A toy brand sells radio-controlled vehicles through high-street and online shops and has them made under contract. It needs a ready-to-run tracked crawler for children from about eight upwards, who drive it on carpet, pavement, dry grass and grit, over jumps and into kerbs. It should look like a fast off-road tracked car, with a glazed cab, two gull-wing doors that stay where they are put, an open load bed and working lamps. Its running gear should visibly follow rough ground.

Children lose interest in a vehicle that wanders, so it must hold a straight line with the steering stick centred. It must also turn on the spot indoors. The brand already supplies a charger for 7.4 V lithium-ion packs, and the pack is charged outside the vehicle. Toy safety rules (EN 71, EN 62115, ASTM F963) apply. The battery compartment may open only with a tool, and its fastener must not come loose from its cover.

| Need | Target or limit |
|---|---|
| Volume | 50,000 a year |
| Factory cost, packed | at most US$ 34 |
| Size, doors shut | at most 300 × 155 × 130 mm |
| Mass with battery | at most 900 g |
| Load in the bed | 0.2 kg |
| Speed on a hard floor | at least 9 km/h |
| Slope, bed loaded | 30° |
| Drift, stick centred | at most 1 m in 10 m |
| Turning | on the spot |
| Driving time | 0.3 h at 25 W |
| Ground clearance, empty | at least 10 mm |
| Radio range | 50 m |
| Landing after a 0.3 m jump | 120 N on any one road wheel |
| Kerb strike | 150 N on the front of one track |
| Push from above | 22 N on the roof or a side step |

# The design

**1. What the floor asks of the drive**

I plan for 750 g plus the 0.2 kg load: 0.95 kg, or 9.3 N. A 30° slope then needs 9.3 × sin 30° = 4.7 N from the two tracks. Turning on the spot drags the tracks sideways. With 140 mm on the ground and a friction of 1, that takes 9.3 × 0.14 / 4 = 0.33 N m.

**2. One motor to travel, one to steer**

A drift of 1 m in 10 m is a curve of 50 m radius. With track centres 114 mm apart, the tracks may differ in speed by only 0.114 / 50 = 0.23 %. One brushed motor per track cannot hold that without matched motors or encoders, and the cost aim rules out both. One motor with a braked track cannot turn on the spot.

I choose a double differential. A 380 motor turns both ring gears the same way, and a 180 motor turns both suns in opposite ways. With the steering motor still, the sprockets are geared to equal speed.

The track bends at 18 mm radius on the sprocket. At 15,000 motor rpm, 9 km/h allows at most 11.3:1. The slope asks for at least 4.7 × 0.018 / (0.012 × 0.85) = 8.3:1. The train gives 9.5:1, so 5.4 N in all at the motor's 12 mN m. Steering at 36:1 gives 4.3 N a track, or 4.3 × 0.114 = 0.49 N m.

**3. A gearbox that fits between the tracks**

Both motors lie across the hull, parallel to the sprockets, so no bevel gears are needed. Each planetary set has a 12-tooth sun, three 12-tooth planets and a 36-tooth ring.

- Case and cover are PA6-GF30, which stays stiff beside a hot motor. They are closed and packed with grease.
- Many meshes pair acetal with PA6. Planets and rings are both PA6, and the steering pinions and the suns' large wheels are both acetal; these depend on the grease.
- The gears are moulded for cost. Only the two small motor pinions are hobbed brass.
- Each 4 mm output shaft has a second bush in a nose that reaches through the hull's flank. The track then pulls 11 mm beyond the last bush instead of 27 mm.
- One round seat, on the travel idler's pin, locates the cover on the case. The other five locating seats are slots pointing at that pin, so unequal shrinkage does not bind it.

**4. Wheels that take a landing**

Fixed wheels would be cheaper but would not follow the ground. Six trailing arms a side, 15.7 mm long, let each wheel rise 7.1 mm and drop 1.9 mm. At full lift the arm's end meets a post directly above the axle, so the landing does not have to be held by the spring.

A bare 5 mm ABS post would see 120 N × 8.5 mm / 13.4 mm³ = 76 MPa and break. A web 10 mm high above it brings this to about 20 MPa at the flank.

The arms are PA6-GF30 and turn on 4 mm steel shoulder screws. All 18 road and return wheels come from one acetal moulding, and the same axle serves them and the idlers.

**5. A tight track and a hard kerb**

The front idler sits on a short bracket that a torsion spring swings forward. It keeps roughly 5 N in the track, to be measured. A braced post stops the bracket after 3° of backward swing.

A kerb strike acts 10.5 mm outboard of that post. It bends and twists the bracket's 3 mm web with 150 × 10.5 = 1,575 N mm, or about 170 MPa combined. That is too much for moist glass-filled nylon, so the bracket is die-cast zinc.

The track is a TPU loop with two rows of lugs that straddle the wheels.

**6. The pack comes out through the belly**

A pack under the cab floor would mean taking the body off for each charge. Instead it lies in a bay behind a belly hatch. Two tongues and a captive M2.5 screw in a brass insert hold the hatch. The 7.4 V, 1,200 mAh pack holds 8.9 Wh, or 0.36 h at 25 W. The brand must still say whether its charger takes the pack's XT30 plug.

**7. Doors either side of a thin spine**

The doors leave a roof spine only 7.2 mm wide. At 22 N on a 75 mm span, a 1.6 mm strip would see about 135 MPa. A rib 5.6 mm deep brings that to about 25 MPa.

A screwed retainer traps the four hinge pins and presses a rubber pad on each. Friction of about 16 N mm holds a door whose weight asks for 1.7. This needs no struts.

**Making**

- Tub, shells and trim: ABS, moulded, mostly with 1.6 mm walls. Slides form the tub's flanks and tail and the cab's quarter lights.
- Doors: ABS, in a mould tilted so that roof and side both draw.
- Glazing, lenses, tail lamps and roll rail: PC, moulded.
- Axles and gear shafts: cold-headed steel; the axles are then hardened and tempered. Output shafts: stainless 303, turned and milled.
- Springs and dummy aerials: stainless spring wire, coiled.
- Bought: motors, pack, bushes, pins, clips, screws, connectors, switch and LEDs.

**Wiring**

Pack and motors use 18 AWG wire and 15 A XT30 connectors. Both motors stalled draw an estimated 13.2 A, under the 15 A fuse. The light bars' flat leads have 60 mm of slack, so a shell can be lifted before it is unplugged. The aerial is 31 mm of wire, a quarter wave at 2.4 GHz, under plastic shells.

**Assembly and service**

1. Press the hatch insert and the return wheels' axles into the bare tub.
2. Build, grease and close the gearbox. It can be test-run before it goes in.
3. Screw it down and fit the sprockets.
4. Fit each arm with its wheel and spring already on, then work the tracks over the wheels.
5. Fit headlamps, switch, main board and bumper.
6. Finish cab and deck beside the tub and plug in their lamps. Lay the side steps and the interior on the tub, then screw cab and deck on from below.
7. Fit the pack and close the hatch.

Cab and deck come off separately for repair.

**Check against the brief**

- Volume: the processes suit it, as every plastic piece is moulded; cavities and cycle times are still to be worked out.
- Cost: not costed; the parts must be priced before release. Unmatched motors, no encoders, moulded gears and the shared wheel and axle serve it.
- Size: met, 270 × 139 × 116 mm. Wide-open doors reach about 132 mm.
- Mass: estimated at 750 g; to be weighed.
- Bed load: 0.2 kg is counted in the drive sums. The belly's clearance at the tail then falls to an estimated 11 mm; to be tested.
- Speed: 10.7 km/h calculated at 15,000 rpm; to be tested.
- Slope: 5.4 N against 4.7 N, which leaves little for track friction. It also needs a grip of 0.58. Track friction must be worked out, and so must tipping back, as the load lies 26 mm behind the last road wheels. To be tested.
- Drift: to be tested. Uneven drag can still creep the steering motor. If the tracks' speeds then differ by more than 0.23 %, the steering train needs a stage that the tracks cannot drive backward.
- Turning on the spot: 0.49 N m against 0.33 N m; to be tested on carpet.
- Driving time: 0.36 h from nominal capacity; to be tested with an aged pack.
- Clearance, empty: met, with 12.5 mm under the belly and 10.5 mm under the ends of the arms.
- Radio range: to be tested.
- Landing: to be tested. The 3 mm axle sees 120 × 6.7 / 2.65 = 303 MPa. The arm also bends its pivot screw with 120 × 10.5 = 1,260 N mm; the screw's seat in the ABS tub must be checked for that.
- Kerb: to be tested. The same axle reaches about 380 MPa, at which soft C10C steel may bend. The axles are therefore 23MnB4, hardened and tempered to a yield of at least 640 MPa, as in class 8.8 screws. That is 1.7 times the stress, and adds a heat treatment to the cost of all 20 axles.
- Push from above: to be tested. The roof spine sees about 25 MPa and the step's two struts about 6 MPa; the doors' hinge pins and the step's clamped flange are not worked out.
- Toy safety: the hatch opens only with a screwdriver, and a nylon washer of 2.1 mm bore keeps the 2.5 mm screw in it. The washer's hold and the rest are to be tested.

A trade-off I accept:

- The end arms also carry the track's pull. Their springs are nearly five times stiffer, so they follow the ground less than the middle ones.

Still open:

- If a track jams with both motors at their peaks, the output shaft's flat presses on the acetal carrier with about 100 MPa at its edge, which may round it. Acetal yields near 65 MPa, so the carrier needs a longer flat or a metal insert.
- The belly slots that cool the motors also let in dust. A mesh behind them must be tried on grit.

design.py (build123d, millimetres) builds the pieces and their assembly, and ends with product, the parts list, where each made piece names the folder of its shop programs. Its other words: bodies: what moves as one, the first standing still; joins: how the copies of a body hold; joints: a tree, each at 0 in the pose drawn; stops: copies that meet at the end of a range; couples: gears, screws, belts and cables; rolls: how it runs on the floor; springs: their two ends; cables: drawn only; order: each copy with the way it comes from, and how far; show: about six seconds of the product at work; along: threaded on before the wire is fixed; bends: pressed aside as the other moves; yearly: how many are made in a year; spec: the ratings, loads, sizes and flows of such a product; drives: what moves each axis; tools: tool points with their payload. Part 1 of 4:

FILE: design.py
"""Radio-controlled tracked crawler with gull-wing doors and a double planetary differential.

x points to the right, y forward and z up. The shells are built about the vehicle's own origin, on the floor under its middle.
"""

import functools
import math

from build123d import *


# Moulding and screws
WALL = 1.6
DRAFT = 1.0
FINE = 0.6  # draft on deep walls, bosses and wheels
PILOT, PILOT_DEPTH = 1.8, 7  # at the mouth, for 2.2 mm thread-forming screws
CLEAR = 2.5
BOSS = 4.6
WELL = 5.0  # room for a screw's head
LEAD_IN = 0.3
GATE_WELL = 0.6  # a gate on a thrust face is sunk so far, and its vestige stays below the face
WHEEL_GATE, SPROCKET_GATE, SUN_GATE, PLANET_GATE = (2.5, 1), (3.2, 1.1), (1.9, 1), (1.45, 0.6)  # from the axis, and across
SIDES = (1, -1)  # right, left

# Tub
HULL = 38  # half its width
BELLY, RIM = 12.5, 60
NOSE, TAIL = 131, -122.5
TAPER, NOSE_HALF = 86, 21
GLACIS, CHIN = 88, 50
RAMP, STERN = -108, 29  # the belly rises to the tail between these
BILGE = 1
RIB_DEPTH = 6.5  # ribs behind the bump stops and wheel stubs
SCREW_X = 33
CAB_SCREWS = (12, 40)
NOSE_SCREW, DECK_SCREW, TAIL_SCREW, TAIL_SEAT = 124, -19, -117.3, 44
HEADLAMP_X, HEADLAMP_Z, HEADLAMP_W, HEADLAMP_H = 11.5, 57.3, 10, 5.2
NOSE_PANEL, SKID_BORDER = 5.2, 3.5  # half the sunk panel between the headlamps; the margin round the raised plate under the chin
PORT, PORT_D = (121, 54), (7, 4.8)  # a round port on each flank of the nose
INLET_X, INLET_Y, INLET_W = range(-12, 13, 4), (-62, -46), 1.6  # air for the motors comes in through the belly

# Battery bay, switch and main board
BAY_HALF, BAY_REAR, BAY_FRONT, BAY_ROOF = 19.5, -22, 50, 34.4
HATCH_HALF, HATCH_REAR, HATCH_FRONT, HATCH_SLIDE, HATCH_SCREW = 23, -31, 60.5, 3.5, 56
HATCH_SEAT, HATCH_TOP, HATCH_BOSS = BELLY + 2.2, BELLY + 8.8, 8  # the screw's head lies in a well; undone, its thread drops back into the boss
CAPTIVE = dict(d=2.5, length=10, neck=1.8, thread=4)
RETAINING_WASHER, INSERT = (2.1, 4.5, 0.5), (3.5, 4)  # the screw threads through the washer once, and stays captive; a brass M2.5 insert
TONGUE_X, TONGUE_W, TONGUE_PLAY, TONGUE_RAMP = 12, 7, 0.15, (1.4, 0.6)
PACK, VOLTS = (37, 53, 19), 7.4  # two 18500 cells
PACK_Y = 5.4
XT30, XT30_Y, XT30_PITCH = (10.2, 5.2), 43.5, 5  # XT30 connector
POWER_WIRE, GRIP_X = 1.6, -13  # 18 AWG; two slots in the bay's roof grip the socket's loose lead
SWITCH_Y, SWITCH_Z, SWITCH_PITCH, SWITCH_THROW, SWITCH_KNOB = 75, 20.6, 15, 3, 8  # SS-12F15G8 slide switch
SWITCH_DISH, SWITCH_SCREW = 2.2, 5  # its knob ends flush with the belly
BOARD_SIZE, BOARD_Y, BOARD_Z, BOARD_T = (52, 62), 8, 41.5, 1.6
BOARD_HOLE, BOARD_HOLES = 2.4, [(x, y) for x in (-17, 17) for y in (-19, 27)]
AERIAL_PAD, SUPPLY_PADS, SUPPLY_PITCH = (24, 9.5), (-19, 2.6), 4.8
SOCKETS = {"travel": (-8, -17.5), "steering": (8, -17.5), "switch": (10.5, 27), "headlamps": (-10.5, 27), "front bar": (-22.5, 17), "rear bar": (22.5, 17)}

# Tracks and wheels
TRACK_X, TRACK_W = 57, 25
BAND, CLEAT = 1.6, 1.2
LUG_X, LUG_W, LUG_H, LUG_LEAD = 6.9, 3, 3, 0.8  # two rows of drive lugs, tapered toward the wheels
WHEEL_R, WHEEL_W, BIG_R = 11, 13, 17.2
HUB_LENGTH, IDLER_SPOKES = 11.5, 8
SPROCKET_TEETH = 13
SPROCKET, IDLER = (-97.5, 38), (115, 38)
ROAD_Z = CLEAT + BAND + WHEEL_R
ROAD_WHEELS = [(68 - 28 * k, ROAD_Z) for k in range(6)]
RETURN_WHEELS = [(54 - 42 * k, IDLER[1] + BIG_R - WHEEL_R) for k in range(3)]
WHEEL_X = TRACK_X - WHEEL_W / 2
AXLE_D, AXLE_LENGTH, AXLE_SEAT, AXLE_BORE = 3, 19, 2.95, 3.15
ARM_SEAT = 2.97  # glass-filled nylon bears less stretch; the crests of the knurl cut into it and hold the axle
AXLE_X = WHEEL_X + HUB_LENGTH + 0.2
AXLE_TIP = AXLE_X - AXLE_LENGTH  # pressed home, an axle leaves its wheel 0.4 of end play

# Swing arms and idler brackets
ARM, ARM_ANGLE, ARM_SWING = 15.7, 207, (-8, 27)  # from ride height, a wheel drops 1.9 and rises 7.1
BRACKET, BRACKET_ANGLE, BRACKET_SWING = 11, -55, (-28, 3)  # it takes up 8.3 of track, and gives back 1
EYE, SLEEVE_D, ARM_END, LEVER_X = 4.4, 6.8, 3.3, 42.35
PIVOT = dict(head=6.5, high=1, shoulder=4, length=15, d=3, thread=6, pilot=2.4)  # each lever turns on a steel shoulder screw, whose wafer head lets a lifted wheel pass
PIVOT_X, PIVOT_BLOCK = 48.5, 7.6  # under its head; the block in the tub that holds it
ARM_BORE, BRACKET_BORE = 4.3, 4.1  # moulded, and narrowing to 4.1; drilled
PIVOT_SEAT = PIVOT_X - PIVOT["length"]
PIVOT_TIP = PIVOT_SEAT - PIVOT["thread"]
PEG_R, PEG_D, PEG_H = 8, 2.8, 1.8  # a peg on each lever takes the spring and meets the light stop
BUMP_D, BUMP_X, BUMP_WEB = 5, 46.5, 10  # a braced post at each lever's end takes landings and knocks
# Each wheel carries 0.6 N at ride height. The end arms bear the track's pull as well, which the idler's spring sets at 4.7 N: more than a track can grip
# Preloads are in degrees as drawn; at its light stop each spring is wound only 2 or 3 degrees, so that it slips over its anchor's cone
ARM_SPRING = dict(wire=0.8, radius=4.2, turns=3, peg=ARM_ANGLE, anchor=60, reach=PEG_R, preload=11)  # 44 N mm/rad
END_SPRING = ARM_SPRING | dict(wire=1.1, radius=4.4, turns=2)  # 210 N mm/rad
IDLER_SPRING = END_SPRING | dict(peg=BRACKET_ANGLE, anchor=160, reach=BRACKET, preload=30)  # 220 N mm/rad
SPRING_X = HULL + 0.15

# Gearbox
MODULE, BACKLASH = 0.5, 0.08
MOTOR_TEETH, COMPOUND_TEETH = (12, 10), (30, 20)  # the travel and the steering motor's pinion; the steering idler's wheel and pinion
IDLER_TEETH, TRAVEL_TEETH, STEER_TEETH, PINION_TEETH = 28, 32, 26, 18
RING_OUTER, RING_TEETH, SUN_WHEEL, SUN_TEETH, PLANET_TEETH = 48, 36, 42, 12, 12
PLANETS = 3
PIN_D, PIN_SEAT, PIN_BORE, CENTRE_PIN = 2, 1.94, 2.2, 35
JOURNAL_PLAY = 0.15
SHAFT_D, SHAFT_SEAT, SHAFT_LENGTH, COLLAR_D = 3, 2.94, 55, 4
SHAFT_BUSH, IDLER_BUSH = (3.04, 5, 3), (2.04, 4, 4)  # sintered bronze: bore, outside, length
SUN_X, SUN_W, RING_X, PLANET_X, CARRIER_X, WHEELS_X = 3.4, 3.6, 7.9, 9.8, 15.1, 18.2
STEER_PINION_X = 6.4  # it clears the ring by 1.5 and the other sun by 1.8; all end floats add up to 1.05 and 0.85
PLANET_W, PINION_W, GEAR_W, STEER_W = 4.8, 8, 5, 3
GEAR_CORING, COMPOUND_CORING = 1.3, 1.4  # how deep the webs lie
COMPOUND_STEP = STEER_W + 0.4  # where the steering idler's pinion ends and its wheel begins
HUB_X, HUB_D = RING_X + PINION_W, 5.8  # the travel and steering gears are pressed on up to here
IDLER_HUB = 0.5  # it keeps the travel idler's teeth off the head of the motor's screw
SUN_END, SUN_JOURNAL, CARRIER_D, CARRIER_T, CARRIER_END = 0.1, 7.6, 19.5, 2.7, 22.1
PLATE_X, CASE_X, CASE_WALL = 14.2, 24.8, 1.3
CASE_TOP, CASE_BOTTOM = 52.4, 14.8
CASE_SCREWS = [(-109.8, 48.2), (-107.5, 23), (-49.2, 19), (-49.2, 48.2)]
COVER_SLOT = 0.3  # the cover's slotted seats are so much longer than wide, as case and cover may shrink unequally
FOOT_X, FOOT_Z, FOOT_T = 32.4, 32, 2
FEET = [(FOOT_X, -81.5), (FOOT_X, -50.5), (-FOOT_X, -81.5)]
OUTPUT_D, CARRIER_FLAT, SPROCKET_FLAT = 4, 1.2, 1.5  # the flats, from the axis
OUTPUT_X, OUTPUT_LENGTH, OUTPUT_FLATS, OUTPUT_GROOVE = 18, 44, (4.5, 11.5), CARRIER_END + 0.1
BUSH = dict(bore=4.04, d=7, length=5, flange=9, rim=1)  # its fit only centres it: carrier or sprocket shuts its flange in
OUTRIGGER, OUTRIGGER_W = 45, 10  # a nose on each end wall holds both bushes of its output shaft, and lies in a saddle in the tub's flank
TRAVEL_MOTOR = dict(d=27.7, flat=27.7, length=38, boss=10, shaft=2.3, pitch=16, screw=2.5, turn=160)  # 380 size
STEER_MOTOR = dict(d=20.4, flat=15.4, length=32, boss=6.2, shaft=2, pitch=12, screw=2, turn=0)  # 180 size
MOTOR_SHAFT, MOTOR_THREAD, MOTOR_PINION_W = 9.8, 4, 5.5
PINION_BORES = [motor["shaft"] - 0.02 for motor in (TRAVEL_MOTOR, STEER_MOTOR)]

# Cab and doors
ROOF, BELT = 104, 84
ROOF_HALF, BELT_HALF = 32.2, 37.5
CAB_REAR, ROOF_FRONT, CREASE = -12, 79, 70
COWL = (129, 67.5)
SPINE, KNUCKLE, SILL = 3.6, 3, 34.3
DOOR_Y, DOOR_HALF, DOOR_GAP = 32, 37.5, 0.3
HINGE, HINGE_D = (SPINE + KNUCKLE, ROOF - KNUCKLE), 4
DOOR_OPEN, DOOR_STOP = 52, 90  # wide open, its roof stands against the spine
CAB_BOSS = 73
PIN_Y, PIN_LENGTH = DOOR_HALF + 1.35, 2.6  # the middle of each hinge pin's seat
FRICTION_PAD, PAD_SQUEEZE = (2.8, 2.5, 3), 0.8
RETAINER_Z, RETAINER_T = HINGE[1] - HINGE_D / 2 + PAD_SQUEEZE - FRICTION_PAD[2], 2
PANE, PANE_RISE = 1.1, 0.7
ROOF_WINDOW = [(4.2, 12.2, 1.2), (32, 12.2, 1.2), (32, 28.5, 1.2), (4.2, 28.5, 1.2)]  # along the door from its middle, and across the roof
SIDE_WINDOW = [(3.4, 3.6, 1.6), (23.5, 3.6, 1.6), (30, 14, 1.6), (29, 16.6, 1.6), (3.4, 16.6, 1.6)]  # along the door, and up from the sill
SCREEN = [(-24.5, 4.5, 2), (24.5, 4.5, 2), (18.2, 48.5, 2), (-18.2, 48.5, 2)]  # across, and down from the roof
QUARTER_LIGHTS = [[(-8.5, 40, 1.5), (-3, 40, 1.5), (20.5, 22, 1.5), (20.5, 14.5, 1.5), (-3, 16.5, 1.5), (-8.5, 25, 1.5)], [(25, 18.5, 0.8), (35.5, 10.5, 0.8), (25, 10.5, 0.8)]]
PILLAR = [(28.5, 0.3), (26.1, 0.3), (17.1, 63.5), (19.5, 63.5)]  # a raised rail on each side of the windscreen
DOOR_SLOTS = (15.3, -10.3)  # under the door's top edge, from its middle
WIPER_AT = (0, 45)
FRONT_BAR, FRONT_BAR_Y = 57, 74.5
BAR_H, BAR_END = 7, 6.5
STRIP, STRIP_PADS, STRIP_BACK = (43, 5.2, 0.8), -15, -1.1  # its lead is soldered to its back
LEAD_SLOT = (10.5, 5.1)  # passes a light bar's plug
FLOOR_Z = RIM + WALL
SEAT_X = 16.5
DASH = [(76, FLOOR_Z), (86, 79)]  # foot and top of its sloping face

# Rear deck
DECK = 65
FENDER_OUT, FENDER_IN = 67.8, 43.6
FENDER_FRONT, FENDER_FLAT, FENDER_REAR, FENDER_LIP = -14.4, -111.3, -119.5, 55
BED_FRONT, BED_REAR, BED_HALF = -73, -123.4, 41
BED_FLOOR, GUTTER = 54.4, 52.5
BED_UNDER = GUTTER - WALL
BED_RIBS = [-74.5 - 8.8 * k for k in range(6)]
LID_IN, LID_OUT = 47, 66
LID_HINGES, LATCH_X = (-23.5, -52.5, -76.5, -105), (59.8, 64.3)  # a latch lies across from each hinge
TAIL_LAMP_X, TAIL_LAMP_PEGS, TAIL_LAMP_Y = 56, (-6, 6), -116.4
RAIL_X, RAIL_Y, RAIL_Z, RAIL_D = 44.3, -80, 77, 2.6
RAIL_PEG, RAIL_SLOT = 2, 2.5  # under each foot a peg stands in a cross slot, as rail and deck may shrink unequally
AERIAL_X, AERIAL_Z = 37.3, 81.5
AERIAL = dict(wire=0.5, radius=1.7, turns=18, lead=1.5, bend=2, droop=40, whip=23, eye=2, splay=17)

# Engine cover
COVER_TOP, COVER_HALF, COVER_LEAN = 101, 41, 5
COVER_FRONT, COVER_BREAK, COVER_REAR, COVER_SLOPE = -12.3, -28, -76.8, 14
SHOULDER = 6
FLARE, FLARE_TOP = 46.3, 82
COVER_SCREWS, COVER_SEAT = [(x, y) for x in (-12, 12) for y in (-34, -58)], 83
INTAKE = (25.2, 39.2, -63, -29)
INTAKE_PEGS = [(31, -36), (31, -56)]
INTAKE_SLOTS = [(27.5, 29.6, -52, -40), (32, 33.9, -52, -40)]  # air for the motors; it leaves through these, under the intakes
LOUVRE_Y, LOUVRE_Z = (-66.5, -60.5), (69, 71, 73)  # sham vents behind the side panels
GRILLE_FACE, SLAT_PITCH = 1.8, 3.2
DOME, CAMERA, SNORKEL, SNORKEL_Z = (16, -21), (-8, -21), (21.5, -51.5), 98
REAR_BAR, REAR_BAR_Y = 69, -71.5
TRIM_PEG, CEMENT = 2.4, 0.1  # the trim is cemented in by pegs, with this much play

# Steps and bumper
STEP_IN, STEP_OUT, STEP_FRONT, STEP_RAIL = 48, 65.2, 69, 2.2
STEP_STRUTS, STEP_BEAMS = (57, 6.4), [(50, 55.5), (13, 18)]
STEP_SPAN, STEP_BEAD = (-10, 70.5), 2 * WALL  # a flange with a bead lies between tub and cab
STEP_HOLE, STEP_X, STEP_PITCH = 1.9, 57.1, (5, 3)
BUMPER_Z, BUMPER_H, BUMPER_HALF, BUMPER_FRONT, BUMPER_REAR = 44, 13, 44.2, -118.5, -130.6
TIPS = (23, 33)

BASE = (Align.CENTER, Align.CENTER, Align.MIN)


# ---------------------------------------------------------------- drawing aids


def tan(angle):
    return math.tan(math.radians(angle))


def polar(origin, radius, angle):
    return (origin[0] + radius * math.cos(math.radians(angle)), origin[1] + radius * math.sin(math.radians(angle)))


def bearing(a, b):
    return math.degrees(math.atan2(b[1] - a[1], b[0] - a[0]))


def level(z):
    """Sketch plane with x and y; heights go up."""
    return Plane.XY.offset(z)


def side(x):
    """Sketch plane with y and z; heights go to the right."""
    return Plane.YZ.offset(x)


def across(y):
    """Sketch plane with x and z; heights go to the rear."""
    return Plane.XZ.offset(-y)


def rect(u0, u1, v0, v1, radius=0):
    return [(u, v, radius) for u, v in ((u0, v0), (u1, v0), (u1, v1), (u0, v1))]


def flipped(points):
    return [(-p[0], *p[1:]) for p in reversed(points)]


def both(half):
    """A symmetric outline from its right half."""
    return half + flipped(half)


def inset(points, by):
    """An outline moved inward. A corner is (u, v) or (u, v, radius)."""
    ring = list(zip(points[-1:] + points[:-1], points, points[1:] + points[:1]))
    way = math.copysign(1, sum(p[0] * q[1] - q[0] * p[1] for _, p, q in ring))
    moved = []
    for before, p, after in ring:
        a, b = (polar((0, 0), way, bearing(*edge) + 90) for edge in ((before, p), (p, after)))
        reach = by / (1 + a[0] * b[0] + a[1] * b[1])
        radius = p[2] if len(p) > 2 else 0
        convex = math.copysign(1, way * (a[0] * b[1] - a[1] * b[0]))
        moved.append((p[0] + reach * (a[0] + b[0]), p[1] + reach * (a[1] + b[1]), radius and max(radius - convex * by, 0.2)))
    return moved


def sketch(plane, points):
    """The face inside an outline, with its corners rounded."""
    with BuildSketch(plane) as drawn:
        Polygon(*[p[:2] for p in points], align=None)
        for p in points:
            if len(p) > 2 and p[2]:
                fillet(drawn.vertices().sort_by_distance((p[0], p[1], 0))[0], p[2])
    return drawn.sketch.face()


def pad(plane, points, height, draft=DRAFT, mode=Mode.ADD):
    """An extrusion that narrows by its draft as it leaves the plane."""
    if not draft:
        return extrude(sketch(plane, points), abs(height), dir=plane.z_dir * math.copysign(1, height), mode=mode)
    return loft([sketch(plane, points), sketch(plane.offset(height), inset(points, abs(height) * tan(draft)))], ruled=True, mode=mode)


def pocket(plane, points, depth, draft=DRAFT):
    pad(plane, points, depth, draft, Mode.SUBTRACT)


def posts(plane, spots, d, height, draft=FINE, mode=Mode.ADD):
    """Round bosses, d across on the plane."""
    with Locations(*[Plane(plane.from_local_coords(spot), z_dir=plane.z_dir * math.copysign(1, height)) for spot in spots]):
        if draft:
            return Cone(d / 2, d / 2 - abs(height) * tan(draft), abs(height), align=BASE, mode=mode)
        return Cylinder(d / 2, abs(height), align=BASE, mode=mode)


def holes(plane, spots, d, depth, draft=0):
    posts(plane, spots, d, depth, draft, Mode.SUBTRACT)


def pilots(plane, spots, depth):
    holes(plane, spots, PILOT, depth, FINE)


def bores(plane, spots, d, depth, draft=0):
    """Holes with a lead-in at the mouth."""
    holes(plane, spots, d, depth, draft)
    holes(plane, spots, d + 2 * LEAD_IN, math.copysign(LEAD_IN, depth), 45)


def gate_well(z, gate, way=1):
    """A notch in a hub's end, from the bore outward, on whose floor the gate lies."""
    radius, d = gate
    pocket(level(z), rect(0, radius + d, -d / 2 - 0.4, d / 2 + 0.4, 0.5), way * GATE_WELL, 5)


def turned(points, mode=Mode.ADD):
    """A half section (radius, z) revolved about z."""
    revolve(sketch(Plane.XZ, points), Axis.Z, mode=mode)


def pierce(plane, points, way, mode=Mode.SUBTRACT, reach=4):
    """An opening that is cut along the way its tool draws, not square to the wall."""
    way = Vector(way).normalized()
    extrude(sketch(plane, points).translate(way * -reach), 2 * reach, dir=way, mode=mode)


def facet(a, b, c):
    """The plane through three points that run anticlockwise as seen from outside."""
    a, b, c = map(Vector, (a, b, c))
    return Plane(a, x_dir=b - a, z_dir=(b - a).cross(c - a))


def mirrored(plane):
    return Plane((-plane.origin.X, plane.origin.Y, plane.origin.Z), z_dir=(-plane.z_dir.X, plane.z_dir.Y, plane.z_dir.Z))


def slope(a, b):
    """The plane through two points (y, z) of the side view; outside lies to the left of a to b."""
    return facet((0, *a), (1, *a), (0, *b))


def flank(a, b):
    """The plane through two points (x, z) of the right side, from the lower to the upper."""
    return facet((a[0], 0, a[1]), (a[0], 1, a[1]), (b[0], 0, b[1]))


def faceted(middle, right, z0, z1, wall=0):
    """A symmetric block between two heights, cut back to its facets, or to a wall's thickness behind them."""
    with BuildPart() as block:
        with Locations((0, 0, z0)):
            Box(200, 320, z1 - z0, align=BASE)
        for plane in (*middle, *right, *map(mirrored, right)):
            split(bisect_by=plane.offset(-wall), keep=Keep.BOTTOM)
    return block.part


def left_hand(right):
    with BuildPart() as left:
        add(right)
        mirror(about=Plane.YZ, mode=Mode.REPLACE)
    return left.part


def pairs(x, *ys):
    return [(s * x, y) for s in SIDES for y in ys]


# ---------------------------------------------------------------- where the wheels and gears stand

ARM_PIVOTS = [polar(wheel, -ARM, ARM_ANGLE) for wheel in ROAD_WHEELS]
BRACKET_PIVOT = polar(IDLER, -BRACKET, BRACKET_ANGLE)
PIVOTS = ARM_PIVOTS + [BRACKET_PIVOT]
SPRINGS = [END_SPRING, *[ARM_SPRING] * (len(ARM_PIVOTS) - 2), END_SPRING, IDLER_SPRING]


def centres(a, b):
    return MODULE * (a + b) / 2


ORBIT = centres(SUN_TEETH, PLANET_TEETH)
COUNTERSHAFT = polar(SPROCKET, centres(RING_OUTER, PINION_TEETH), 12)
TRAVEL_IDLER = polar(COUNTERSHAFT, centres(TRAVEL_TEETH, IDLER_TEETH), 2)
TRAVEL_AT = polar(TRAVEL_IDLER, centres(IDLER_TEETH, MOTOR_TEETH[0]), 18)
STEER_SHAFT = polar(SPROCKET, centres(SUN_WHEEL, PINION_TEETH), -50)
REVERSE_SHAFT = polar(SPROCKET, centres(SUN_WHEEL, PINION_TEETH), -50 - 2 * math.degrees(math.asin(PINION_TEETH / (SUN_WHEEL + PINION_TEETH))))
STEER_IDLER = polar(STEER_SHAFT, centres(STEER_TEETH, COMPOUND_TEETH[1]), -7)
STEER_AT = polar(STEER_IDLER, centres(COMPOUND_TEETH[0], MOTOR_TEETH[1]), -13)
SHAFTS = [COUNTERSHAFT, STEER_SHAFT, REVERSE_SHAFT]
MOTORS = [(TRAVEL_MOTOR, TRAVEL_AT), (STEER_MOTOR, STEER_AT)]


def motor_screws(motor, at):
    return [polar(at, s * motor["pitch"] / 2, motor["turn"]) for s in SIDES]


# ---------------------------------------------------------------- tub


def hull_half(y):
    return HULL - max(y - TAPER, 0) * (HULL - NOSE_HALF) / (NOSE - TAPER)


@functools.cache
def tub_body(wall=0):
    """The tub's outside, or the room in it. Slides form the upright flanks and tail; the room has draft."""
    lean = 10 * tan(FINE) * bool(wall)
    middle = [slope((NOSE, RIM), (NOSE - 10 * tan(DRAFT), RIM - 10)), slope((NOSE, CHIN), (GLACIS, BELLY)), slope((RAMP, BELLY), (TAIL, STERN)), slope((TAIL + lean, RIM - 10), (TAIL, RIM))]
    right = [flank((HULL - lean, RIM - 10), (HULL, RIM)), facet((NOSE_HALF, NOSE, RIM), (HULL, TAPER, RIM), (HULL - lean, TAPER, RIM - 10))]
    bilge = [] if wall else [flank((HULL - BILGE, BELLY), (HULL, BELLY + BILGE))]
    return faceted(middle, right + bilge, BELLY + wall, RIM + wall, wall)


ANCHORS = [polar(pivot, spring["reach"], spring["anchor"]) for pivot, spring in zip(PIVOTS, SPRINGS)]
DROOP_PEGS = [polar(pivot, PEG_R, ARM_ANGLE - ARM_SWING[0]) for pivot in ARM_PIVOTS]  # where each arm's peg comes down on its ledge
BUMP_STOPS = [polar(polar(pivot, ARM, ARM_ANGLE - ARM_SWING[1]), ARM_END + BUMP_D / 2, ARM_ANGLE - ARM_SWING[1] - 90) for pivot in ARM_PIVOTS]
OUTER_STOP = polar(BRACKET_PIVOT, BRACKET, BRACKET_ANGLE - BRACKET_SWING[0] + 2 * math.degrees(math.asin(PEG_D / 2 / BRACKET)))
BACK_STOP = polar(polar(BRACKET_PIVOT, BRACKET, BRACKET_ANGLE - BRACKET_SWING[1]), ARM_END + BUMP_D / 2, 200)


def web(a, b, thick=1.4):
    """The outline of a rib from one spot to another."""
    return [polar(spot, s * thick / 2, bearing(a, b) + 90) for spot, s in ((a, -1), (b, -1), (b, 1), (a, 1))]


def outrigger(grow, top):
    """Section of a gearbox's nose, round below and flat on top, or of its saddle."""
    (y, z), half = SPROCKET, OUTRIGGER_W / 2 + grow
    return [(y - half, z - half, half - 0.5), (y + half, z - half, half - 0.5), (y + half, top), (y - half, top)]


OUTRIGGER_TOP = SPROCKET[1] + OUTRIGGER_W / 2


def tub_notches(s):
    """For one of the hatch's tongues, with a ramp on its lip, and for a headlamp."""
    run, fall = TONGUE_RAMP
    lip, edge, ends = BELLY + WALL - TONGUE_PLAY, HATCH_REAR - 0.3, (HATCH_REAR - HATCH_SLIDE - 0.5, HATCH_REAR + WALL + HATCH_SLIDE + 0.3)
    with BuildPart() as notches:
        section = [(ends[0], lip), (edge - run / 2, lip), (edge + run / 2, lip - 2 * fall), (ends[1], lip - 2 * fall), (ends[1], lip + 2), (ends[0], lip + 2)]
        pad(side(s * TONGUE_X - TONGUE_W / 2 - 0.3), section, TONGUE_W + 0.6, 0)
        pad(across(NOSE + 1), rect(s * HEADLAMP_X - HEADLAMP_W / 2, s * HEADLAMP_X + HEADLAMP_W / 2, RIM - HEADLAMP_H, RIM + 1), 3.2, 0)
    return notches.part


def nose_panel():
    """The sunk panel between the headlamps is open at the rim."""
    return pad(level(RIM - HEADLAMP_H), rect(-NOSE_PANEL, NOSE_PANEL, NOSE - 0.55, NOSE + 2), HEADLAMP_H + 1, -DRAFT, Mode.PRIVATE)


def nose_trim():
    """The plate under the chin, and the rims of the ports."""
    chin, long = slope((NOSE, CHIN), (GLACIS, BELLY)), math.dist((NOSE, CHIN), (GLACIS, BELLY))
    cheek = facet((NOSE_HALF, NOSE, RIM), (HULL, TAPER, RIM), (HULL, TAPER, BELLY)).shift_origin((hull_half(PORT[0]), *PORT))
    with BuildPart() as trim:
        pad(chin, inset(both([(NOSE_HALF, 0), (hull_half(GLACIS), long)]), SKID_BORDER), 0.5, 50)
        for plane in (cheek, mirrored(cheek)):
            posts(plane, [(0, 0)], PORT_D[0], 0.9, 25)
            holes(plane.offset(0.9), [(0, 0)], PORT_D[1], -0.9, 25)
    return trim.part


def pivot_seats(s):
    """A pivot screw's shoulder is sunk in the flank."""
    with BuildPart() as seats:
        posts(side(s * HULL), PIVOTS, PIVOT["shoulder"] + 2 * LEAD_IN, -s * LEAD_IN, 45)
        posts(side(s * HULL), PIVOTS, PIVOT["shoulder"] + 0.02, s * (PIVOT_SEAT - HULL), 0)
        posts(side(s * PIVOT_SEAT), PIVOTS, PIVOT["pilot"], -s * (PIVOT["thread"] + 0.7))
    return seats.part


def running_gear_mounts(s):
    """What stands out of a flank: anchors, stops and wheel stubs, and the braced seat of the idler's bracket on the nose."""
    deep, crest = -s * (HULL - NOSE_HALF), side(s * (HULL + PEG_H))
    with BuildPart() as mounts:
        posts(crest, ANCHORS + [OUTER_STOP], PEG_D, deep, -FINE)
        posts(crest, ANCHORS, PEG_D, s * 0.8, 35)
        for y, z in DROOP_PEGS:
            pad(crest, rect(y - 2.5, y + 2.5, BELLY + BILGE + 0.1, z - PEG_D / 2), -s * (PEG_H + 1), -FINE)
        posts(side(s * BUMP_X), BUMP_STOPS + [BACK_STOP], BUMP_D, deep - s * 2, -FINE)
        posts(side(s * (WHEEL_X - 0.2)), RETURN_WHEELS, 6.4, -s * 14, -FINE)
        braces = [(stop, (stop[0], stop[1] + BUMP_WEB)) for stop in BUMP_STOPS] + [(BACK_STOP, (BACK_STOP[0] - BUMP_WEB - 2, BACK_STOP[1] - 2))]
        for stop, end in braces:
            loft([sketch(side(s * HULL), web(stop, end, WALL)), sketch(side(s * BUMP_X), web(stop, polar(stop, BUMP_D / 2 - 0.3, bearing(stop, end)), WALL - 0.2))], ruled=True)
        posts(side(s * HULL), [BRACKET_PIVOT], 2 * EYE, deep, -FINE)
        anchor, corner, top = ANCHORS[-1], braces[-1][1], (BRACKET_PIVOT[0] - 2, RIM - 3.5)
        for a, b in [(BRACKET_PIVOT, spot) for spot in (anchor, OUTER_STOP, BACK_STOP, corner, top)] + [(anchor, corner), (anchor, top)]:
            pad(side(s * HULL), web(a, b), deep, -FINE)
        for stop, end in braces:
            pad(side(s * HULL), web(stop, end, WALL), deep if stop == BACK_STOP else -s, -FINE)
    return mounts.part


def make_tub():
    wells = [(pairs(SCREW_X, *CAB_SCREWS, DECK_SCREW) + [(0, NOSE_SCREW)], RIM), (pairs(SCREW_X, TAIL_SCREW), TAIL_SEAT)]
    ribs = [(y, z + BUMP_WEB + 4) for y, z in BUMP_STOPS] + [(y, z + 8) for y, z in RETURN_WHEELS]
    floor, roof = BELLY + WALL, BAY_ROOF + WALL
    bay = rect(-BAY_HALF, BAY_HALF, BAY_REAR, BAY_FRONT, 1.5)
    rebate = rect(-HATCH_HALF - 0.3, HATCH_HALF + 0.3, HATCH_REAR - 0.3, HATCH_FRONT + HATCH_SLIDE + 0.3, 2.3)
    screw_room = rect(-HATCH_BOSS / 2 - 0.3, HATCH_BOSS / 2 + 0.3, HATCH_SCREW - HATCH_BOSS / 2 - 0.3, HATCH_SCREW + HATCH_BOSS / 2 + HATCH_SLIDE + 0.2, 3.9)
    dish = rect(-11, 11, SWITCH_Y - 6, SWITCH_Y + 6, 3)
    half = PIVOT_BLOCK / 2
    with BuildPart() as tub:
        add([tub_body(), nose_trim(), *map(running_gear_mounts, SIDES)])
        posts(across(BUMPER_REAR + WALL), pairs(TIPS[0], BUMPER_Z), BOSS, -9, -FINE)
        add([tub_body(WALL), nose_panel()], mode=Mode.SUBTRACT)
        pocket(level(BED_UNDER), rect(-50, 50, TAIL - 5, BED_FRONT + WALL + 0.2), 12, -DRAFT)  # the bed lies in this step

        for spots, top in wells:  # the body's screws come up these
            add(posts(level(top), spots, WELL + 2.8, BELLY - top, -FINE, Mode.PRIVATE) & tub_body())
        for s in SIDES:
            for y, top in ribs:
                if all(abs(y - well) > 3 for well in (*CAB_SCREWS, DECK_SCREW)):  # elsewhere a well stiffens the flank
                    pad(level(top), rect(s * (HULL - RIB_DEPTH), s * (HULL - 1), y - 0.5, y + 0.5), floor - 0.5 - top, -FINE)
            for y, z in ARM_PIVOTS:  # each pivot's block ties flank to floor, and is cored from below
                pad(level(floor - 0.5), rect(s * (PIVOT_TIP - 0.6), s * (HULL - 1.2), y - half, y + half), z + half - floor, FINE)
                pocket(level(BELLY), rect(s * (PIVOT_TIP + 1), s * (HULL - 2.2), y - half + WALL, y + half - WALL, 0.8), z - half - BELLY)
        pad(level(floor), inset(rebate, -WALL), WALL)
        pad(level(floor), inset(screw_room, -WALL), HATCH_TOP + WALL - floor)
        pad(level(floor), inset(dish, -WALL), SWITCH_DISH)
        pad(level(floor), inset(bay, -WALL), roof - floor)
        board_posts = [(x, y + BOARD_Y) for x, y in BOARD_HOLES]
        switch_posts = pairs(SWITCH_PITCH / 2, SWITCH_Y)
        for spots, foot, top in ((board_posts, roof, BOARD_Z), (FEET, floor, FOOT_Z)):
            posts(level(top), spots, BOSS, foot - top, -FINE)
            pilots(level(top), spots, max(foot - top - 0.6, -PILOT_DEPTH))
        holes(level(BELLY), FEET, BOSS - 1.8, FOOT_Z - PILOT_DEPTH - WALL - BELLY, DRAFT)
        posts(level(HATCH_TOP), [(0, HATCH_SCREW)], 2 * INSERT[0] + 0.2, INSERT[1] + 2.5)
        posts(level(SWITCH_Z), switch_posts, BOSS, floor - SWITCH_Z, -FINE)

        pocket(level(BELLY), rebate, WALL)
        pocket(level(floor), screw_room, HATCH_TOP - floor)
        pocket(level(BELLY), dish, SWITCH_DISH, 15)
        pocket(level(floor), bay, BAY_ROOF - floor)
        pad(level(BAY_ROOF), rect(-12, 12, PACK_Y + PACK[1] / 2 + 0.3, PACK_Y + PACK[1] / 2 + 1.6), -8)  # keeps the pack off the plug
        pocket(level(BAY_ROOF), rect(GRIP_X + 4, GRIP_X + 4.8 + XT30[1], XT30_Y - XT30[0] / 2 - 0.4, XT30_Y + XT30[0] / 2 + 0.4), WALL, 0)  # the socket passes here
        holes(level(HATCH_TOP), [(0, HATCH_SCREW)], INSERT[0], INSERT[1] + 1.2)
        holes(level(SWITCH_Z), switch_posts, 1.6, -SWITCH_SCREW - 0.1, FINE)
        pocket(level(BELLY + SWITCH_DISH), rect(-3.5, 3.5, SWITCH_Y - 1.9, SWITCH_Y + 1.9, 0.5), WALL, 0)
        for x in INLET_X:
            pocket(level(BELLY), rect(x - INLET_W / 2, x + INLET_W / 2, *INLET_Y, 0.5), WALL, 0)
        for spots, top in wells:
            holes(level(top - WALL), spots, WELL, BELLY - top, -FINE)
            holes(level(top), spots, CLEAR, -WALL)

        for s in SIDES:
            add([tub_notches(s), pivot_seats(s)], mode=Mode.SUBTRACT)
            y, pinch = XT30_Y + s * XT30_PITCH / 2, POWER_WIRE / 2 - 0.05
            pocket(level(BAY_ROOF), rect(GRIP_X - 1, GRIP_X + 5, y - pinch, y + pinch), WALL, 0)
            bores(side(s * (WHEEL_X - 0.2)), RETURN_WHEELS, AXLE_SEAT, -s * (WHEEL_X - 0.2 - AXLE_TIP))
            holes(side(s * AXLE_TIP), RETURN_WHEELS, PILOT, -s * (AXLE_TIP - HULL), FINE)
            holes(side(s * BUMP_X), BUMP_STOPS + [BACK_STOP], 2, -s * (BUMP_X - HULL), FINE)
            pocket(side(s * (HULL + 1)), outrigger(0.1, BED_UNDER + 1), -s * 4, 0)
        pilots(across(BUMPER_REAR + WALL), pairs(TIPS[0], BUMPER_Z), BUMPER_REAR + WALL - TAIL)
    return tub.part


TONGUE_TIP = HATCH_REAR - HATCH_SLIDE + 0.3


def tongue_ramps():
    """The room under the tongues' tips, which lead them over the tub's lip."""
    (run, rise), under = TONGUE_RAMP, BELLY + WALL
    with BuildPart() as ramps:
        for s in SIDES:
            pad(side(s * TONGUE_X - TONGUE_W / 2 - 1), [(TONGUE_TIP + run, under), (TONGUE_TIP - run, under), (TONGUE_TIP - run, under + 2 * rise)], TONGUE_W + 2, 0)
    return ramps.part


def make_battery_hatch():
    screw, well = [(0, HATCH_SCREW)], 2 * CAPTIVE["d"] + 0.3
    with BuildPart() as hatch:
        pad(level(BELLY + WALL), rect(-HATCH_HALF, HATCH_HALF, HATCH_REAR, HATCH_FRONT, 2), -WALL)
        for s in SIDES:
            pad(level(BELLY + WALL), rect(s * TONGUE_X - TONGUE_W / 2, s * TONGUE_X + TONGUE_W / 2, TONGUE_TIP, HATCH_REAR + WALL), 1.55, 5)
        add(tongue_ramps(), mode=Mode.SUBTRACT)
        for k in range(4):  # thumb grip, under the pack
            pocket(level(BELLY), rect(-8, 8, -20 + 3 * k, -18.6 + 3 * k), 0.4, 10)
        posts(level(BELLY + WALL), screw, HATCH_BOSS, HATCH_TOP - BELLY - WALL)
        holes(level(HATCH_SEAT), screw, well, BELLY - HATCH_SEAT, -DRAFT)
        holes(level(HATCH_SEAT), screw, CAPTIVE["d"] + 0.2, WALL)
        holes(level(HATCH_SEAT + WALL), screw, RETAINING_WASHER[1] + 0.3, HATCH_BOSS, -DRAFT)
    return hatch.part


def make_headlamp_lens():
    """z points forward from the inside of the nose."""
    half, top = HEADLAMP_W / 2 - 0.1, RIM - HEADLAMP_Z - 0.05
    with BuildPart() as lens:
        pad(level(0), rect(-half, half, top - HEADLAMP_H + 0.15, top, 0.5), WALL + 0.3, 3)
        pad(level(0), rect(-half - 1.3, half + 1.3, top - HEADLAMP_H - 1.2, top, 0.5), -1.2)
        posts(level(-1.2), [(0, 0)], 5.1, -2.6)
        holes(level(-3.8), [(0, 0)], 3 + CEMENT, 4.4)  # 3 mm LED
    return lens.part


def bumper_notch():
    """The tub's tail lies between the bumper's wings."""
    return pad(across(TAIL), rect(-HULL - 0.1, HULL + 0.1, BUMPER_Z - BUMPER_H, BUMPER_Z + BUMPER_H), -10, -3, Mode.PRIVATE)


def make_bumper():
    half = BUMPER_H / 2
    rows = [(BUMPER_FRONT, BUMPER_HALF), (TAIL - 2.8, BUMPER_HALF - 0.1), (BUMPER_REAR, BUMPER_HALF - 5)]

    def section(y, wide, wall=0):
        high = half - wall - (BUMPER_FRONT - y) * tan(DRAFT)
        return sketch(across(y), rect(wall - wide, wide - wall, BUMPER_Z - high, BUMPER_Z + high))

    face = across(BUMPER_REAR)
    with BuildPart() as bumper:
        loft([section(*row) for row in rows], ruled=True)
        loft([section(*rows[0], WALL), section(TAIL - 2.3, BUMPER_HALF - 0.1, WALL), section(BUMPER_REAR + WALL, BUMPER_HALF - 4.3, WALL)], ruled=True, mode=Mode.SUBTRACT)
        add(bumper_notch(), mode=Mode.SUBTRACT)
        for s in SIDES:
            for x in TIPS:  # exhaust tips, cut on the slant
                oval = rect(s * x - 4.5, s * x + 4.5, BUMPER_Z - 3.4, BUMPER_Z + 3.4, 3)
                tip = pad(face, oval, 3.5, mode=Mode.PRIVATE) - pad(face, inset(oval, 1.1), 3.5, -DRAFT, Mode.PRIVATE)
                add(tip.split(Plane((s * x, BUMPER_REAR - 1.7, 0), z_dir=(-s * 0.18, -1, 0)), Keep.BOTTOM))
            for x in (11.7, 15.1):  # towing lugs: two cheeks and the shackle between them
                pad(face, rect(s * x - 0.75, s * x + 0.75, BUMPER_Z - 3, BUMPER_Z + 3.5, 0.4), 3.6)
            pad(face, rect(s * 13.4 - 1.3, s * 13.4 + 1.3, BUMPER_Z - 1, BUMPER_Z + 2), 3.9)
            pad(face, rect(s * 5.4 - 0.6, s * 5.4 + 0.6, BUMPER_Z - 3, BUMPER_Z + 4.2), 4.2)
        pad(face, rect(-10.6, 10.6, BUMPER_Z - 4.5, BUMPER_Z + 5, 0.8), 0.9)  # hitch plate and receiver
        loft([sketch(face.offset(0.9), rect(-8.8, 8.8, BUMPER_Z - 3.3, BUMPER_Z + 4.5)), sketch(face.offset(3.2), rect(-5.2, 5.2, BUMPER_Z - 3.1, BUMPER_Z + 4.3))], ruled=True)
        pocket(face.offset(3.2), rect(-4, 4, BUMPER_Z - 1.8, BUMPER_Z + 3), -3.2)
        holes(face, pairs(TIPS[0], BUMPER_Z), CLEAR, -WALL)
    return bumper.part


# ---------------------------------------------------------------- running gear

TRACK_WHEELS = [(SPROCKET, BIG_R), (ROAD_WHEELS[-1], WHEEL_R), (ROAD_WHEELS[0], WHEEL_R), (IDLER, BIG_R)]


def track_turns():
    """For each corner wheel: its centre and radius, and the angles at which the track meets and leaves it."""
    runs = [bearing(a, b) - math.degrees(math.acos((ra - rb) / math.dist(a, b))) for (a, ra), (b, rb) in zip(TRACK_WHEELS, TRACK_WHEELS[1:] + TRACK_WHEELS[:1])]
    return [(centre, radius, runs[k - 1], runs[k - 1] + (runs[k] - runs[k - 1]) % 360) for k, (centre, radius) in enumerate(TRACK_WHEELS)]


def track_line(out):
    """The track's path, so far outside the wheels."""
    arcs = [[polar(centre, radius + out, angle) for angle in (a, (a + b) / 2, b)] for centre, radius, a, b in track_turns()]
    with BuildLine() as path:
        for arc, after in zip(arcs, arcs[1:] + arcs[:1]):
            ThreePointArc(*arc)
            Line(arc[-1], after[0])
    return path.wire()


def track_stations(count):
    """Evenly spaced places on the band's middle line, from the top of the sprocket on, each with its y pointing outward."""
    turns, legs = track_turns(), []
    for (centre, radius, a, b), (after, after_radius, _, _) in zip(turns, turns[1:] + turns[:1]):
        legs.append((centre, radius + BAND / 2, a, math.radians(b - a) * (radius + BAND / 2), True))
        legs.append((centre, radius + BAND / 2, b, math.dist(polar(centre, radius, b), polar(after, after_radius, b)), False))
    length, places = sum(leg[3] for leg in legs), []
    for k in range(count):
        run = k * length / count
        for centre, radius, angle, long, curved in legs:
            if run < long:
                angle += math.degrees(run / radius) * curved
                places.append(Location(polar(polar(centre, radius, angle), run * (not curved), angle + 90), angle - 90))
                break
            run -= long
    return places


def make_track():
    """z runs across it."""
    lugs = round(track_line(BAND / 2).length / (2 * math.pi * (BIG_R + BAND / 2) / SPROCKET_TEETH))
    root, tip = -BAND / 2 + 0.2, -BAND / 2 - LUG_H
    with BuildPart() as lug:
        for s in SIDES:
            pad(side(-2), [(root, s * LUG_X), (tip, s * (LUG_X + LUG_LEAD)), (tip, s * (LUG_X + LUG_W)), (root, s * (LUG_X + LUG_W))], 4, 0)
        pad(level(-TRACK_W / 2), both([(1.8, root), (0.9, tip)]), TRACK_W, 0, Mode.INTERSECT)
    with BuildPart() as track:
        with BuildSketch():
            add(Face(track_line(BAND)))
            add(Face(track_line(0)), mode=Mode.SUBTRACT)
            with Locations(*track_stations(2 * lugs)):
                Polygon((-1.7, 0), (1.7, 0), (1.4, BAND / 2 + CLEAT), (-1.4, BAND / 2 + CLEAT), align=None)
        extrude(amount=TRACK_W / 2, both=True)
        with Locations(*track_stations(lugs)):
            add(lug.part)
    return track.part


WHEEL_PARTING = 7.5


def wheel_rim(radius, thick, parting):
    """Half section of a rim that has draft both ways from the parting."""
    low, high = parting * tan(FINE), (WHEEL_W - parting) * tan(FINE)
    return [(radius - thick + low, 0), (radius - low, 0, 0.4), (radius, parting), (radius - high, WHEEL_W, 0.4), (radius - thick + high, WHEEL_W), (radius - thick, parting)]


def spoked_wheel(radius, spokes):
    with BuildPart() as wheel:
        turned(wheel_rim(radius, 1.6, WHEEL_PARTING))
        middle = level(WHEEL_PARTING)
        for height in (-WHEEL_PARTING, HUB_LENGTH - WHEEL_PARTING):
            posts(middle, [(0, 0)], 6.6, height)
            spoke = pad(middle, rect(2.5, radius - 1, -0.75, 0.75), math.copysign(3.5, height), 2, Mode.PRIVATE)
            with PolarLocations(0, spokes):
                add(spoke)
        bores(level(HUB_LENGTH), [(0, 0)], AXLE_BORE, -HUB_LENGTH)
        gate_well(0, WHEEL_GATE)
    return wheel.part


def make_road_wheel():
    return spoked_wheel(WHEEL_R, 6)


def make_idler_wheel():
    return spoked_wheel(BIG_R, IDLER_SPOKES)


def d_bore(flat, waist, ends):
    """The seat of an output shaft, drafted from its waist. ends: where the bore ends, and where its flat does."""
    with BuildPart() as bore:
        for end, flat_end in ends:
            posts(level(waist), [(0, 0)], OUTPUT_D + 0.06, end - waist, -FINE)
            pocket(level(waist), rect(flat + 0.03, 3, -3, 3), flat_end - waist, FINE)
    return bore.part


SPROCKET_HUB = (OUTRIGGER + BUSH["rim"] + 0.2 - WHEEL_X, OUTPUT_X + OUTPUT_LENGTH + 0.1 - WHEEL_X)


def make_sprocket():
    """The drum runs between the rows of lugs, and its teeth reach out between the lugs on both sides."""
    middle, reach = level(WHEEL_W / 2), LUG_X + LUG_W + 0.1
    with BuildPart() as sprocket:
        turned(wheel_rim(BIG_R, 1.6, WHEEL_W / 2))
        for s in SIDES:
            posts(middle, [(0, 0)], 2 * BIG_R - 2, s * 0.9, 0)
            tooth = pad(middle, [(BIG_R - LUG_H, -1.9), (BIG_R - 0.3, -1.5), (BIG_R - 0.3, 1.5), (BIG_R - LUG_H, 1.9)], s * reach, FINE, Mode.PRIVATE)
            with PolarLocations(0, SPROCKET_TEETH, 180 / SPROCKET_TEETH):
                add(tooth)
        for end in SPROCKET_HUB:
            posts(middle, [(0, 0)], 8.4, end - WHEEL_W / 2)
        holes(middle.offset(-1), [polar((0, 0), 9.2, 60 * k) for k in range(6)], 5.5, 2)
        add(d_bore(SPROCKET_FLAT, WHEEL_W / 2, zip(SPROCKET_HUB, (SPROCKET_HUB[1] - OUTPUT_FLATS[1], SPROCKET_HUB[1]))), mode=Mode.SUBTRACT)
        gate_well(SPROCKET_HUB[0], SPROCKET_GATE)
    return sprocket.part


AXLE_STOP = AXLE_TIP - LEVER_X + 0.15
EYE_ENDS = (HULL + 0.15 - LEVER_X, PIVOT_X - 0.15 - LEVER_X)

def lever(length, peg, thick, draft, bore, bore_draft, seat):
    """An arm along x from its pivot; z = 0 is its inner face. Its long eye runs on as a sleeve through the spring."""
    top = WHEEL_X - 0.2 - LEVER_X
    with BuildPart() as arm:
        pad(level(0), [(0, 0.15 - EYE), (length, 0.15 - ARM_END), (length, ARM_END - 0.15), (0, EYE - 0.15)], thick, draft)
        for d, end in zip((SLEEVE_D, 2 * EYE), EYE_ENDS):
            posts(level(0), [(0, 0)], d, end, draft)
        posts(level(0), [(length, 0)], 2 * ARM_END, top, draft)
        posts(level(0), [(peg, 0)], PEG_D, HULL + 0.4 - LEVER_X, draft)
        bores(level(EYE_ENDS[1]), [(0, 0)], bore, EYE_ENDS[0] - EYE_ENDS[1], bore_draft)
        bores(level(top), [(length, 0)], seat, AXLE_STOP - top)
        holes(level(AXLE_STOP), [(length, 0)], seat, -0.5, 59)  # the axle's tip stops on this cone
        if peg < length:
            holes(level(0), [(length, 0)], 1.5, 2)
    return arm.part


def make_swing_arm():
    return lever(ARM, PEG_R, 4.5, FINE, ARM_BORE, FINE, ARM_SEAT)


def make_idler_bracket():
    return lever(BRACKET, BRACKET, 3, DRAFT, BRACKET_BORE, 0, AXLE_SEAT)


def spring_shape(wire, radius, turns, peg, anchor, reach, preload):
    """Where a torsion spring's legs leave its coil, the coil's sweep and pitch, and the legs' length."""
    lead = math.degrees(math.acos((radius + wire / 2 + PEG_D / 2) / reach))
    start, end = anchor - lead, peg + lead
    return start, end, (start - end) % 360 + 360 * turns, wire + 0.02, reach + 0.5


def spring_tips(spring, hand):
    start, end, sweep, pitch, leg = spring_shape(**spring)
    rises = (spring["wire"] / 2, spring["wire"] / 2 + pitch * sweep / 360)
    return [((*polar((0, 0), spring["radius"], angle), hand * z), (*polar(polar((0, 0), spring["radius"], angle), leg, angle + turn), hand * z)) for angle, turn, z in zip((start, end), (90, -90), rises)]


def torsion_spring(spring, hand):
    legs, half = spring_tips(spring, hand), spring["wire"] / 2 + 0.02
    with BuildPart() as coil:
        turned(rect(spring["radius"] - half, spring["radius"] + half, legs[0][0][2] - hand * half, legs[1][0][2] + hand * half))
        for root, tip in legs:
            posts(Plane(root, z_dir=Vector(tip) - Vector(root)), [(0, 0)], spring["wire"], math.dist(root, tip), 0)
    return coil.part


def make_right_arm_spring():
    return torsion_spring(ARM_SPRING, 1)


def make_left_arm_spring():
    return torsion_spring(ARM_SPRING, -1)


def make_right_end_spring():
    return torsion_spring(END_SPRING, 1)


def make_left_end_spring():
    return torsion_spring(END_SPRING, -1)


def make_right_idler_spring():
    return torsion_spring(IDLER_SPRING, 1)


def make_left_idler_spring():
    return torsion_spring(IDLER_SPRING, -1)


AXLE_HEAD, AXLE_KNURL = (5.6, 1.2), 7
AXLE_PROFILE = [(0, -AXLE_LENGTH), (AXLE_D / 2 - 0.3, -AXLE_LENGTH), (AXLE_D / 2, 0.5 - AXLE_LENGTH), (AXLE_D / 2, 0), (AXLE_HEAD[0] / 2, 0), (AXLE_HEAD[0] / 2, AXLE_HEAD[1] - 0.4), (AXLE_HEAD[0] / 2 - 0.6, AXLE_HEAD[1]), (0, AXLE_HEAD[1])]


def make_axle():
    """A headed pin, knurled at its tip, then hardened and tempered to a yield of at least 640 MPa."""
    with BuildPart() as axle:
        turned(AXLE_PROFILE)
    return axle.part


# ---------------------------------------------------------------- gearbox, packed with grease


def teeth(count, tip=1.0, root=1.25, backlash=BACKLASH):
    """The outline of an involute gear with a pressure angle of 20 degrees and a tooth on +x. Each flank is one arc."""
    pitch = MODULE * count / 2
    base, outer, inner = pitch * math.cos(math.radians(20)), pitch + tip * MODULE, pitch - root * MODULE

    def involute(angle):
        return math.tan(angle) - angle

    def half(radius):
        return math.degrees((math.pi * MODULE - backlash) / 4 / pitch + involute(math.radians(20)) - involute(math.acos(min(base / radius, 1))))

    foot = max(base, inner)
    radii, corners = (foot, (foot + outer) / 2, outer), []
    for k in range(count):
        rising, falling = ([polar((0, 0), r, 360 * k / count + s * half(r)) for r in radii[::-s]] for s in (-1, 1))
        corners.append((polar((0, 0), inner, 360 * k / count - half(foot)), rising, falling, polar((0, 0), inner, 360 * k / count + half(foot))))
    edges = []
    for (start, rising, falling, end), after in zip(corners, corners[1:] + corners[:1]):
        edges += [Edge.make_three_point_arc(*rising), Edge.make_three_point_arc(*falling)]
        edges += [Edge.make_line(a, b) for a, b in ((start, rising[0]), (rising[-1], falling[0]), (falling[-1], end), (end, after[0])) if math.dist(a, b) > 1e-6]
    return Face(Wire(edges))


def toothed(outline, z0, z1, mode=Mode.ADD):
    extrude(outline.translate((0, 0, z0)), z1 - z0, dir=(0, 0, 1), mode=mode)


def spur_gear(count, width, bore, hub=0):
    """Wide, large wheels are cored out between hub and rim on both sides. The hub stands out below, and the bore's lead-in is there."""
    core, rim = bore / 2 + 1.4, MODULE * (count / 2 - 1.25) - 1.3
    with BuildPart() as gear:
        toothed(teeth(count), 0, width)
        if rim > core + 1 and width > 4:
            for z, depth in ((0, GEAR_CORING), (width, -GEAR_CORING)):
                turned([(core, z), (rim, z), (rim - 0.1, z + depth), (core + 0.1, z + depth)], Mode.SUBTRACT)
        if hub:
            posts(level(0), [(0, 0)], min(HUB_D, 2 * core), -hub)
        bores(level(-hub), [(0, 0)], bore, hub + width)
    return gear.part


def make_travel_gear():
    return spur_gear(TRAVEL_TEETH, GEAR_W, SHAFT_SEAT, WHEELS_X - HUB_X)


def make_steering_gear():
    return spur_gear(STEER_TEETH, STEER_W - 0.3, SHAFT_SEAT, WHEELS_X - HUB_X)


def make_idler_gear():
    """Its bush is pressed in up to a lip."""
    _, d, length = IDLER_BUSH
    with BuildPart() as gear:
        with Locations((0, 0, IDLER_HUB)):
            add(spur_gear(IDLER_TEETH, GEAR_W - IDLER_HUB, d - 0.06, IDLER_HUB))
        turned(rect(PIN_D / 2 + 0.3, d / 2 + 0.2, length, GEAR_W))
    return gear.part


def make_steering_idler():
    with BuildPart() as gear:
        toothed(teeth(COMPOUND_TEETH[0]), COMPOUND_STEP, 2 * STEER_W)
        toothed(teeth(COMPOUND_TEETH[1]), 0, COMPOUND_STEP)
        turned([(2.5, 2 * STEER_W), (5.4, 2 * STEER_W), (5.3, 2 * STEER_W - COMPOUND_CORING), (2.6, 2 * STEER_W - COMPOUND_CORING)], Mode.SUBTRACT)
        bores(level(0), [(0, 0)], PIN_BORE, 2 * STEER_W)
    return gear.part


def make_pinion():
    return spur_gear(PINION_TEETH, PINION_W, SHAFT_SEAT)


def make_planet():
    with BuildPart() as planet:
        add(spur_gear(PLANET_TEETH, PLANET_W, PIN_BORE))
        gate_well(PLANET_W, PLANET_GATE, -1)
    return planet.part


def make_travel_pinion():
    return spur_gear(MOTOR_TEETH[0], MOTOR_PINION_W, PINION_BORES[0])


def make_steering_pinion():
    return spur_gear(MOTOR_TEETH[1], MOTOR_PINION_W, PINION_BORES[1])


def make_sun_gear():
    """Steering wheel, the ring's journal and the sun in one; z is the distance from the vehicle's middle."""
    with BuildPart() as sun:
        toothed(teeth(SUN_WHEEL), SUN_X, SUN_X + SUN_W)
        turned([(3.2, SUN_X), (8.5, SUN_X), (8.4, SUN_X + 1.8), (3.3, SUN_X + 1.8)], Mode.SUBTRACT)
        posts(level(SUN_X), [(0, 0)], 5, SUN_END - SUN_X)
        posts(level(SUN_X + SUN_W), [(0, 0)], SUN_JOURNAL, PLANET_X - 0.2 - SUN_X - SUN_W, 0)
        toothed(teeth(SUN_TEETH), PLANET_X - 0.2, PLANET_X + PLANET_W)
        posts(level(PLANET_X + PLANET_W), [(0, 0)], 4.4, CARRIER_X - 0.1 - PLANET_X - PLANET_W, 0)
        for end in (SUN_END, CARRIER_X - 0.1):  # the pin centres its wheel, and the three planets its other end
            bores(level(end), [(0, 0)], PIN_D + 0.12 + 2 * abs(end - SUN_X) * tan(FINE), SUN_X - end, FINE)
        gate_well(SUN_END, SUN_GATE)
    return sun.part


def make_ring_gear():
    """It runs on the sun by its hub and on the carrier by its skirt, so that its teeth lie between two bearings."""
    hub, end = SUN_X + SUN_W + 0.2, PLANET_X + PLANET_W
    with BuildPart() as ring:
        toothed(teeth(RING_OUTER), RING_X, end)
        toothed(teeth(RING_TEETH, 1.25, 0.6, -BACKLASH), PLANET_X - 0.2, end, Mode.SUBTRACT)
        posts(level(RING_X), [(0, 0)], SUN_JOURNAL + 3, hub - RING_X)
        posts(level(end), [(0, 0)], CARRIER_D + 2.9, CARRIER_X + CARRIER_T - 0.2 - end, DRAFT)
        bores(level(CARRIER_X + CARRIER_T - 0.2), [(0, 0)], CARRIER_D + JOURNAL_PLAY + 0.05, end - CARRIER_X - CARRIER_T + 0.2, FINE)
        holes(level(hub), [(0, 0)], SUN_JOURNAL + JOURNAL_PLAY, PLANET_X - hub)
    return ring.part


def make_carrier():
    with BuildPart() as carrier:
        posts(level(CARRIER_X), [(0, 0)], CARRIER_D, CARRIER_T, 0)
        posts(level(CARRIER_X), [(0, 0)], 8.4, CARRIER_END - CARRIER_X)
        posts(level(CARRIER_X + CARRIER_T), [(0, 0)], 2 * ORBIT + 2.6, 0.9)  # the pins are shut in between this floor and the ring's web
        bores(level(CARRIER_X), [polar((0, 0), ORBIT, 360 * k / PLANETS) for k in range(PLANETS)], PIN_SEAT, CARRIER_T)
        bores(level(CARRIER_X), [(0, 0)], PIN_D + 0.12, OUTPUT_X - CARRIER_X)
        add(d_bore(CARRIER_FLAT, OUTPUT_X - 0.1, [(CARRIER_END, CARRIER_END)]), mode=Mode.SUBTRACT)
        holes(level(CARRIER_END), [(0, 0)], OUTPUT_D + 0.15 + 2 * LEAD_IN, -LEAD_IN, 45)
    return carrier.part


# Each shaft has a collar that its gears are pressed against, and is knurled only under them
GEAR_SHAFT = dict(collar=(-RING_X, RING_X), knurls=[(-HUB_X, -RING_X - LEAD_IN), (RING_X + LEAD_IN, WHEELS_X + GEAR_W)])
STEERING_SHAFT = dict(collar=(STEER_PINION_X, HUB_X), knurls=[(STEER_PINION_X - PINION_W, STEER_PINION_X - LEAD_IN), (HUB_X + LEAD_IN, WHEELS_X + STEER_W)])


def shaft_profile(collar):
    r, end, root = SHAFT_D / 2, SHAFT_LENGTH / 2, 0.2
    halves = [[(0, s * end), (r - LEAD_IN, s * end), (r, s * (end - LEAD_IN)), (r, z + s * root), (r + root, z), (COLLAR_D / 2, z)] for s, z in zip((-1, 1), collar)]
    return halves[0] + halves[1][::-1]


def make_gear_shaft():
    with BuildPart() as shaft:
        turned(shaft_profile(GEAR_SHAFT["collar"]))
    return shaft.part


def make_steering_shaft():
    """Turned end for end, it is the reversing shaft too."""
    with BuildPart() as shaft:
        turned(shaft_profile(STEERING_SHAFT["collar"]))
    return shaft.part


OUTPUT_CHAMFER, OUTPUT_THREAD, OUTPUT_DRILLED = 0.3, 4.5, 6
CLIP_GROOVE, CLIP_T = 3.2, 0.6  # DIN 6799 3.2
